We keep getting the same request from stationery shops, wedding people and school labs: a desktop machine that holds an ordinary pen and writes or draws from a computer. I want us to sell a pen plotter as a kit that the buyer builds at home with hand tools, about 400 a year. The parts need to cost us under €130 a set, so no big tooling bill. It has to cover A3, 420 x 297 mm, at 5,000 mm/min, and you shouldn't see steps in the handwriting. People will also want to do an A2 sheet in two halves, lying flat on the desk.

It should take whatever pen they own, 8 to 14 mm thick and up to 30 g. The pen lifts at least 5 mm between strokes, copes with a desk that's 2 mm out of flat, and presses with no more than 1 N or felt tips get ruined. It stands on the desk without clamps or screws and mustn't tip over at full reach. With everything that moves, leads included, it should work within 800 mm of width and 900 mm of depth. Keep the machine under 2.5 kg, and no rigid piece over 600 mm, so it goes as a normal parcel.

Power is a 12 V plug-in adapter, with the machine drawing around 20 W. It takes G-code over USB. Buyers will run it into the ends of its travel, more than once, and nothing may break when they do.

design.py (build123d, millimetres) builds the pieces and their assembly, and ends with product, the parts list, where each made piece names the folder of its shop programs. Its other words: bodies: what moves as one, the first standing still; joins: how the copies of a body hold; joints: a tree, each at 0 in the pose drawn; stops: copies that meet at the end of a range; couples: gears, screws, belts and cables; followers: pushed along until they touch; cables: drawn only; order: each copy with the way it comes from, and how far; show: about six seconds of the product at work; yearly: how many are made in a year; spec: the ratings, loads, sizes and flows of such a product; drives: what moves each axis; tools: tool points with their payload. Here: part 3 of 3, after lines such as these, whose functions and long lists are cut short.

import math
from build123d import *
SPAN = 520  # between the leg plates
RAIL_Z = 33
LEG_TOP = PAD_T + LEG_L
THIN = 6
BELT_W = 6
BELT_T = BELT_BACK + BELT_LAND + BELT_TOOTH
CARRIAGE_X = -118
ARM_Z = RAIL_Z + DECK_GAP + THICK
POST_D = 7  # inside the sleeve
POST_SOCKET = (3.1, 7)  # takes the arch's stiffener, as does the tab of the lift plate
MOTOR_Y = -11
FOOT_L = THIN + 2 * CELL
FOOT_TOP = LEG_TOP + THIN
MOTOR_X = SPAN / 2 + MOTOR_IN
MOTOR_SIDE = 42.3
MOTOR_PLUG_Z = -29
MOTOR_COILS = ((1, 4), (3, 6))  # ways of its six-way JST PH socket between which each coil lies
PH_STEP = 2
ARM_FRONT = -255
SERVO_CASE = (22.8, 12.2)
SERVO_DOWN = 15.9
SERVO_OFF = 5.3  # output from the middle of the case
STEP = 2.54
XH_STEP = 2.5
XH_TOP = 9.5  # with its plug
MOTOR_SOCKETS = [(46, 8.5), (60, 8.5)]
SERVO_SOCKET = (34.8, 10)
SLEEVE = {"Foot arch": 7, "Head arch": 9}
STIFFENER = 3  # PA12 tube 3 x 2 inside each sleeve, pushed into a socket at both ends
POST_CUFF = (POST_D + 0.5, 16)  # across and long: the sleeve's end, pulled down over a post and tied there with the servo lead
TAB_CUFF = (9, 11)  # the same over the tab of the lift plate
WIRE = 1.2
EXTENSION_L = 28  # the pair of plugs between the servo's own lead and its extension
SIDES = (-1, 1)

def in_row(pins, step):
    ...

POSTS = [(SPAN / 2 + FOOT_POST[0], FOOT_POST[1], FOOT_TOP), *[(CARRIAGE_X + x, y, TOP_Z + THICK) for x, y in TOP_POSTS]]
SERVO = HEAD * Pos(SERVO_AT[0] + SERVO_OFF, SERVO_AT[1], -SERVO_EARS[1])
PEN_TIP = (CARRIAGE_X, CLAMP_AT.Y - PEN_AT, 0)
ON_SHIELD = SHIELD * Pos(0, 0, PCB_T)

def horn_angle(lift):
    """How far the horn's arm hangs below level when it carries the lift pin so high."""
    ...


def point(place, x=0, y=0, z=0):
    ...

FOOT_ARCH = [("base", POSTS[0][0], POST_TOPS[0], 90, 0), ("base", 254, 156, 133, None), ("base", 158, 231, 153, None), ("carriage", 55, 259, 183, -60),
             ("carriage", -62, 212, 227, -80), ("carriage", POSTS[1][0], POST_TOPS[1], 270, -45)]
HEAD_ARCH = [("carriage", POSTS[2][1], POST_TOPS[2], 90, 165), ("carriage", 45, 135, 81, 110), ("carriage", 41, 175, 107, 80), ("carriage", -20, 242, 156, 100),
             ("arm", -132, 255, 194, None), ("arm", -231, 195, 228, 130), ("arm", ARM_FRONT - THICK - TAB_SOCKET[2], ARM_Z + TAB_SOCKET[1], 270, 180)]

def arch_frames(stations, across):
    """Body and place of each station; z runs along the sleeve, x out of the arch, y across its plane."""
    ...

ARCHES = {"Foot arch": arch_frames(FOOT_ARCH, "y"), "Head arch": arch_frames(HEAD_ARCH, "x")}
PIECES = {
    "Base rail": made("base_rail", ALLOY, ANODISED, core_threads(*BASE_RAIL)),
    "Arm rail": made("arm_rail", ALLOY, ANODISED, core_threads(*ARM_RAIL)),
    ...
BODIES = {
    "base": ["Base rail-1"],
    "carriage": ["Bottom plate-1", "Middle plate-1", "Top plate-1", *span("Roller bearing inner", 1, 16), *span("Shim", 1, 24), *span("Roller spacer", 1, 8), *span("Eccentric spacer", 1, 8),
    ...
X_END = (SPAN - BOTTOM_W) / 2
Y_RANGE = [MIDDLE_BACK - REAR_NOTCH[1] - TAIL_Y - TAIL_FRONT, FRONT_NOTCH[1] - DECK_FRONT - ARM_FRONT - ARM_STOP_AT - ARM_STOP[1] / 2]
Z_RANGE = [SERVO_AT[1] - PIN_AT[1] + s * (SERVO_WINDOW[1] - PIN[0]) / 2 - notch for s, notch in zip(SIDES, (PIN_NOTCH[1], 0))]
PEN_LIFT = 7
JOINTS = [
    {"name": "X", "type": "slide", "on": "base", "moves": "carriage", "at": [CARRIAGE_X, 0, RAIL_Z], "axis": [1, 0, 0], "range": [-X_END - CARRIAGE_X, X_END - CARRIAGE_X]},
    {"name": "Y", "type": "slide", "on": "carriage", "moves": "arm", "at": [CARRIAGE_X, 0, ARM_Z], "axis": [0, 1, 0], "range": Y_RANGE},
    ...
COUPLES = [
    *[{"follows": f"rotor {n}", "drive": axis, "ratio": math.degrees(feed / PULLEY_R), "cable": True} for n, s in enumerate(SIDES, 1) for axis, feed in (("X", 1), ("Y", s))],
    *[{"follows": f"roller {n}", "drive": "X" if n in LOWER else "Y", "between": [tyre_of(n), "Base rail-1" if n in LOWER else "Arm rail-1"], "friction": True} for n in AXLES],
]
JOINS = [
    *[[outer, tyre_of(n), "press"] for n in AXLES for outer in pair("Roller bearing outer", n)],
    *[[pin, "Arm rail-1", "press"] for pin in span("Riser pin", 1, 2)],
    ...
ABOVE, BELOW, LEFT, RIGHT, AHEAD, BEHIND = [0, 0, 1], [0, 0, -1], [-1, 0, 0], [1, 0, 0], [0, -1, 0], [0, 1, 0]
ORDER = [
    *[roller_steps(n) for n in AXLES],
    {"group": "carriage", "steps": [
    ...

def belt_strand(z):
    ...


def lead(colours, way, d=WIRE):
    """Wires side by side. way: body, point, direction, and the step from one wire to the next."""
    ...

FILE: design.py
def motor_lead(s, way):
    """Each pair of wires ends on one coil, so blue and green cross just before the motor's plug."""
    across = in_row(6, s * PH_STEP)
    ends = [["base", [s * PLUG_X, MOTOR_Y + across[n - 1], PLUG_Z], [s, 0, 0]] for coil in MOTOR_COILS for n in coil]
    return [{**wire, "through": [end, *wire["through"]]} for end, wire in zip(ends, lead(PHASES, way))]


def into_plug(socket, step, z):
    """Along the outside of the right foot, round the controller's edge and into a plug on the shield."""
    x, y, top = point(ON_SHIELD, *socket, XH_TOP)
    return [("base", (CABLE_X, 40, z), BEHIND, STACKED), ("base", (CABLE_X, y - 6, top), BEHIND, STACKED),
            ("base", ((CABLE_X + x) / 2, y + 11, top), LEFT, STACKED), ("base", (x, y, top), AHEAD, step)]


def through_leg_plate(s):
    """From the hollow of the base rail, up between leg plate and motor, and out behind the motor."""
    wall, gap = SPAN / 2 + THIN, MOTOR_X - MOTOR_SIDE / 2 - WIRE
    return [("base", (s * wall, 0, RAIL_Z), (s, 0, 0), (0, -WIRE, 0)), ("base", (s * gap, 0, RAIL_Z + 6), ABOVE, (0, -WIRE, 0)),
            ("base", (s * gap, 7, RAIL_Z + 13), BEHIND, STACKED), ("base", (s * gap, 14, RAIL_Z + 13), BEHIND, STACKED),
            ("base", (s * (gap + 7), 21, RAIL_Z + 12), (s, 0, 0), STACKED)]


def backward(way):
    return [(body, p, [-v for v in heading], step) for body, p, heading, step in reversed(way)]


def along_arch(arch, stations):
    """The servo lead lies on the sleeve, or inside it; at the ends it runs along the post or tab, under the ties."""
    way = []
    for k, ((body, place), (*shape, turn)) in enumerate(zip(ARCHES[arch], stations)):
        out = (POST_D + WIRE) / 2 if k in (0, len(stations) - 1) else 0 if turn is None else SLEEVE[arch] / 2 - WIRE / 4
        frame = Plane(place * Rot(0, 0, turn or 0) * Pos(out, 0, 0))
        way.append((body, frame.origin, frame.z_dir, frame.y_dir * WIRE))
    return way


def lower(station, drop):
    body, p, heading, step = station
    return body, p - Vector(0, 0, drop), heading, step


def arch_cords(arch, cuffs):
    """The stiffener from the floor of one socket to the other, the sleeve on it, and the sleeve's two ends."""
    run = [(body, place.position, Plane(place).z_dir, (0, 0, 0)) for body, place in ARCHES[arch]]
    ways = [(STIFFENER, [lower(run[0], POST_SOCKET[1]), *run, lower(run[-1], POST_SOCKET[1])]), (SLEEVE[arch], run),
            (cuffs[0][0], [lower(run[0], cuffs[0][1]), run[0]]), (cuffs[1][0], [run[-1], lower(run[-1], cuffs[1][1])])]
    return [cord for d, way in ways for cord in lead(["#e6e3df"], way, d)]


STACKED = (0, 0, WIRE)
CABLE_X = SPAN / 2 + FOOT_L + 10
PLUG_X, PLUG_Z = MOTOR_X + MOTOR_SIDE / 2 + 7, LEG_TOP + MOTOR_PLUG_Z
PHASES = ("#a3202a", "#1f4f9a", "#157a62", "#151515")  # red and blue from the driver's first bridge, green and black from its second
LEFT_MOTOR_LEAD = [("base", (-PLUG_X - 22, -7, 19), (-1, 0.15, -0.1), (0, -WIRE, -0.5)),
                   ("base", (-PLUG_X - 30, 2, 19), BEHIND, (-WIRE, 0, -0.5)), ("base", (-PLUG_X - 22, 10, 21), (1, 0.2, 0.25), (0, WIRE, -0.5)),
                   ("base", (-PLUG_X + 9, 17, 30), (1, 0.25, 0.3), (0, 0.9, 0.9)), *backward(through_leg_plate(-1)), *through_leg_plate(1),
                   ("base", (CABLE_X - 9, 22, 38), (1, 0.1, -0.3), STACKED), *into_plug(MOTOR_SOCKETS[0], (0, 0, XH_STEP), 32)]
RIGHT_MOTOR_LEAD = [("base", (PLUG_X + 11, MOTOR_Y + 15, PLUG_Z - 3), BEHIND, (-WIRE, 0, 0)), *into_plug(MOTOR_SOCKETS[1], (0, 0, XH_STEP), 16)]
EXTENSION = Plane(arch_frames([("arm", -174, 231, 209, None)], "x")[0][1])  # the plugs hang under the arch and move with it
EXTENSION_PLUGS = [("arm", EXTENSION.offset(s * EXTENSION_L / 2).origin, EXTENSION.z_dir, EXTENSION.y_dir * -STEP) for s in SIDES]
ON_FOOT_ARCH, ON_HEAD_ARCH = along_arch("Foot arch", FOOT_ARCH), along_arch("Head arch", HEAD_ARCH)
SERVO_LEAD = [*backward(into_plug(SERVO_SOCKET, (-XH_STEP, 0, 0), 50)), ("base", (CABLE_X - 1, 25, 57), (-0.3, -0.9, 0.3), (-1.1, 0.4, 0)),
              ("base", (POSTS[0][0] + 10, POSTS[0][1], FOOT_TOP + 1), LEFT, (0, WIRE, 0)), lower(ON_FOOT_ARCH[0], 11), *ON_FOOT_ARCH, lower(ON_FOOT_ARCH[-1], 3),
              ("carriage", (CARRIAGE_X + 8, 19, 97), (-0.6, 0.8, 0), (0.95, 0.7, 0)), lower(ON_HEAD_ARCH[0], 3), *ON_HEAD_ARCH[:-2],
              EXTENSION_PLUGS[1], *ON_HEAD_ARCH[-2:], lower(ON_HEAD_ARCH[-1], 9), ("arm", (CARRIAGE_X + 12, ARM_FRONT - 4, 97), (0.9, 0.3, -0.3), (-0.4, 1.1, 0)),
              ("arm", (CARRIAGE_X + 27, ARM_FRONT + 5, 87), (0.3, 0.5, -0.8), (-WIRE, 0, 0)), ("arm", (CARRIAGE_X + 26, ARM_FRONT + 13, 63), (-0.3, 0.1, -1), (0, -WIRE, 0)),
              ("arm", point(SERVO, SERVO_CASE[0] / 2 - SERVO_OFF, 0, 4 - SERVO_DOWN), LEFT, (0, -WIRE, 0))]

# Supply rails
#   12 V, 3 A from the adapter, at the shield's jack, through a 2 A fuse and a transistor against reversed supply, with a surge diode behind them:
#     both A4988 (set to 1 A at the peak of a phase), the shield's converter and, through a Schottky diode, the main board's VIN (50 mA).
#     The main board's own jack, and USB, feed that board alone: the diode keeps them off the drivers and the servo
#   5 V, 1 A from the shield's converter: the servo (0.8 A at stall)
#   5 V, 20 mA from the main board: the drivers' logic
# Left motor: driver A2 (step D2, direction D5), socket J2, LEFT_MOTOR_LEAD through the base rail
# Right motor: driver A3 (step D3, direction D6), socket J3, RIGHT_MOTOR_LEAD; D8 enables both
# Servo: pulse from D11, socket J4, SERVO_LEAD along both arches. There are no brakes, encoders, switches or stop button.
# The stiffeners are cut 580 and 500 long, the sleeves 600 and 515
# The adapter and the USB lead come with the kit and are left out
CABLES = [
    *[belt_strand(ARM_Z + z) for z in in_row(5, (BELT_W - BELT_T) / 4)],
    *arch_cords("Foot arch", (POST_CUFF, POST_CUFF)), *arch_cords("Head arch", (POST_CUFF, TAB_CUFF)),
    *motor_lead(-1, LEFT_MOTOR_LEAD), *motor_lead(1, RIGHT_MOTOR_LEAD), *lead(("#e8761c", "#c41e24", "#5a2a1a"), SERVO_LEAD), *lead(["black"] * 3, EXTENSION_PLUGS, STEP + 0.2),
]

PEN_UP = horn_angle(0) - horn_angle(PEN_LIFT)
product = {
    "name": "CoreXY pen plotter, A3",
    "yearly": 400,
    "pieces": PIECES,
    "bodies": BODIES,
    "joins": JOINS,
    "joints": JOINTS,
    "couples": COUPLES,
    "followers": [{"joint": "Z", "between": ["Lift pin-1", "Servo horn-1"], "toward": -1}],
    # The zero is set by hand, so the motors may stall on any of these with about 45 N: X and Y end plate against plate
    "stops": [{"joint": "X", "at": s * X_END - CARRIAGE_X, "between": ["Bottom plate-1", f"Leg plate-{n}"]} for n, s in enumerate(SIDES, 1)]
             + [{"joint": "Y", "at": end, "between": [part, "Middle plate-1"]} for end, part in zip(Y_RANGE, ("Tail bottom plate-1", "Arm stop-1"))]
             + [{"joint": "Z", "at": end, "between": ["Lift pin-1", "Front plate-1"]} for end in Z_RANGE],
    # Both motors drive both axes, with about 22 N each. Each axis names one of them, and its ratings are those of the pair
    "drives": [{"joint": "X", "by": ["Stepper stator-1", "Stepper rotor-1"], "with": "Y", "rated": 20, "peak": 40, "speed": 83},
               {"joint": "Y", "by": ["Stepper stator-2", "Stepper rotor-2"], "with": "X", "rated": 20, "peak": 40, "speed": 83},
               {"joint": "horn", "by": ["Servo case-1", "Servo output-1"], "rated": 0.06, "peak": 0.18, "speed": 600}],
    "tools": [{"on": "Pen barrel-1", "at": list(PEN_TIP), "payload_kg": 0.03}],
    "cables": CABLES,
    "order": ORDER,
    # At 0 the horn just leaves the pin; while the pen draws, it stands PEN_FLOAT lower
    "show": [{"move": {"horn": PEN_UP}, "seconds": 0.3}, {"move": {"X": -70, "Y": -85}, "seconds": 1.3}, {"move": {"horn": 0}, "seconds": 0.3},
             {"move": {"X": 60}, "seconds": 1.6}, {"move": {"Y": 70}, "seconds": 1.9}, {"move": {"X": 0, "Y": 0}, "seconds": 1.2},
             {"move": {"horn": PEN_UP}, "seconds": 0.3}, {"move": {"horn": 0}, "seconds": 0.3}],
    "spec": {"grams": 2340, "volts": 12, "watts": 20, "mates": [["Motor plate-1", "NEMA 17"]]},
}
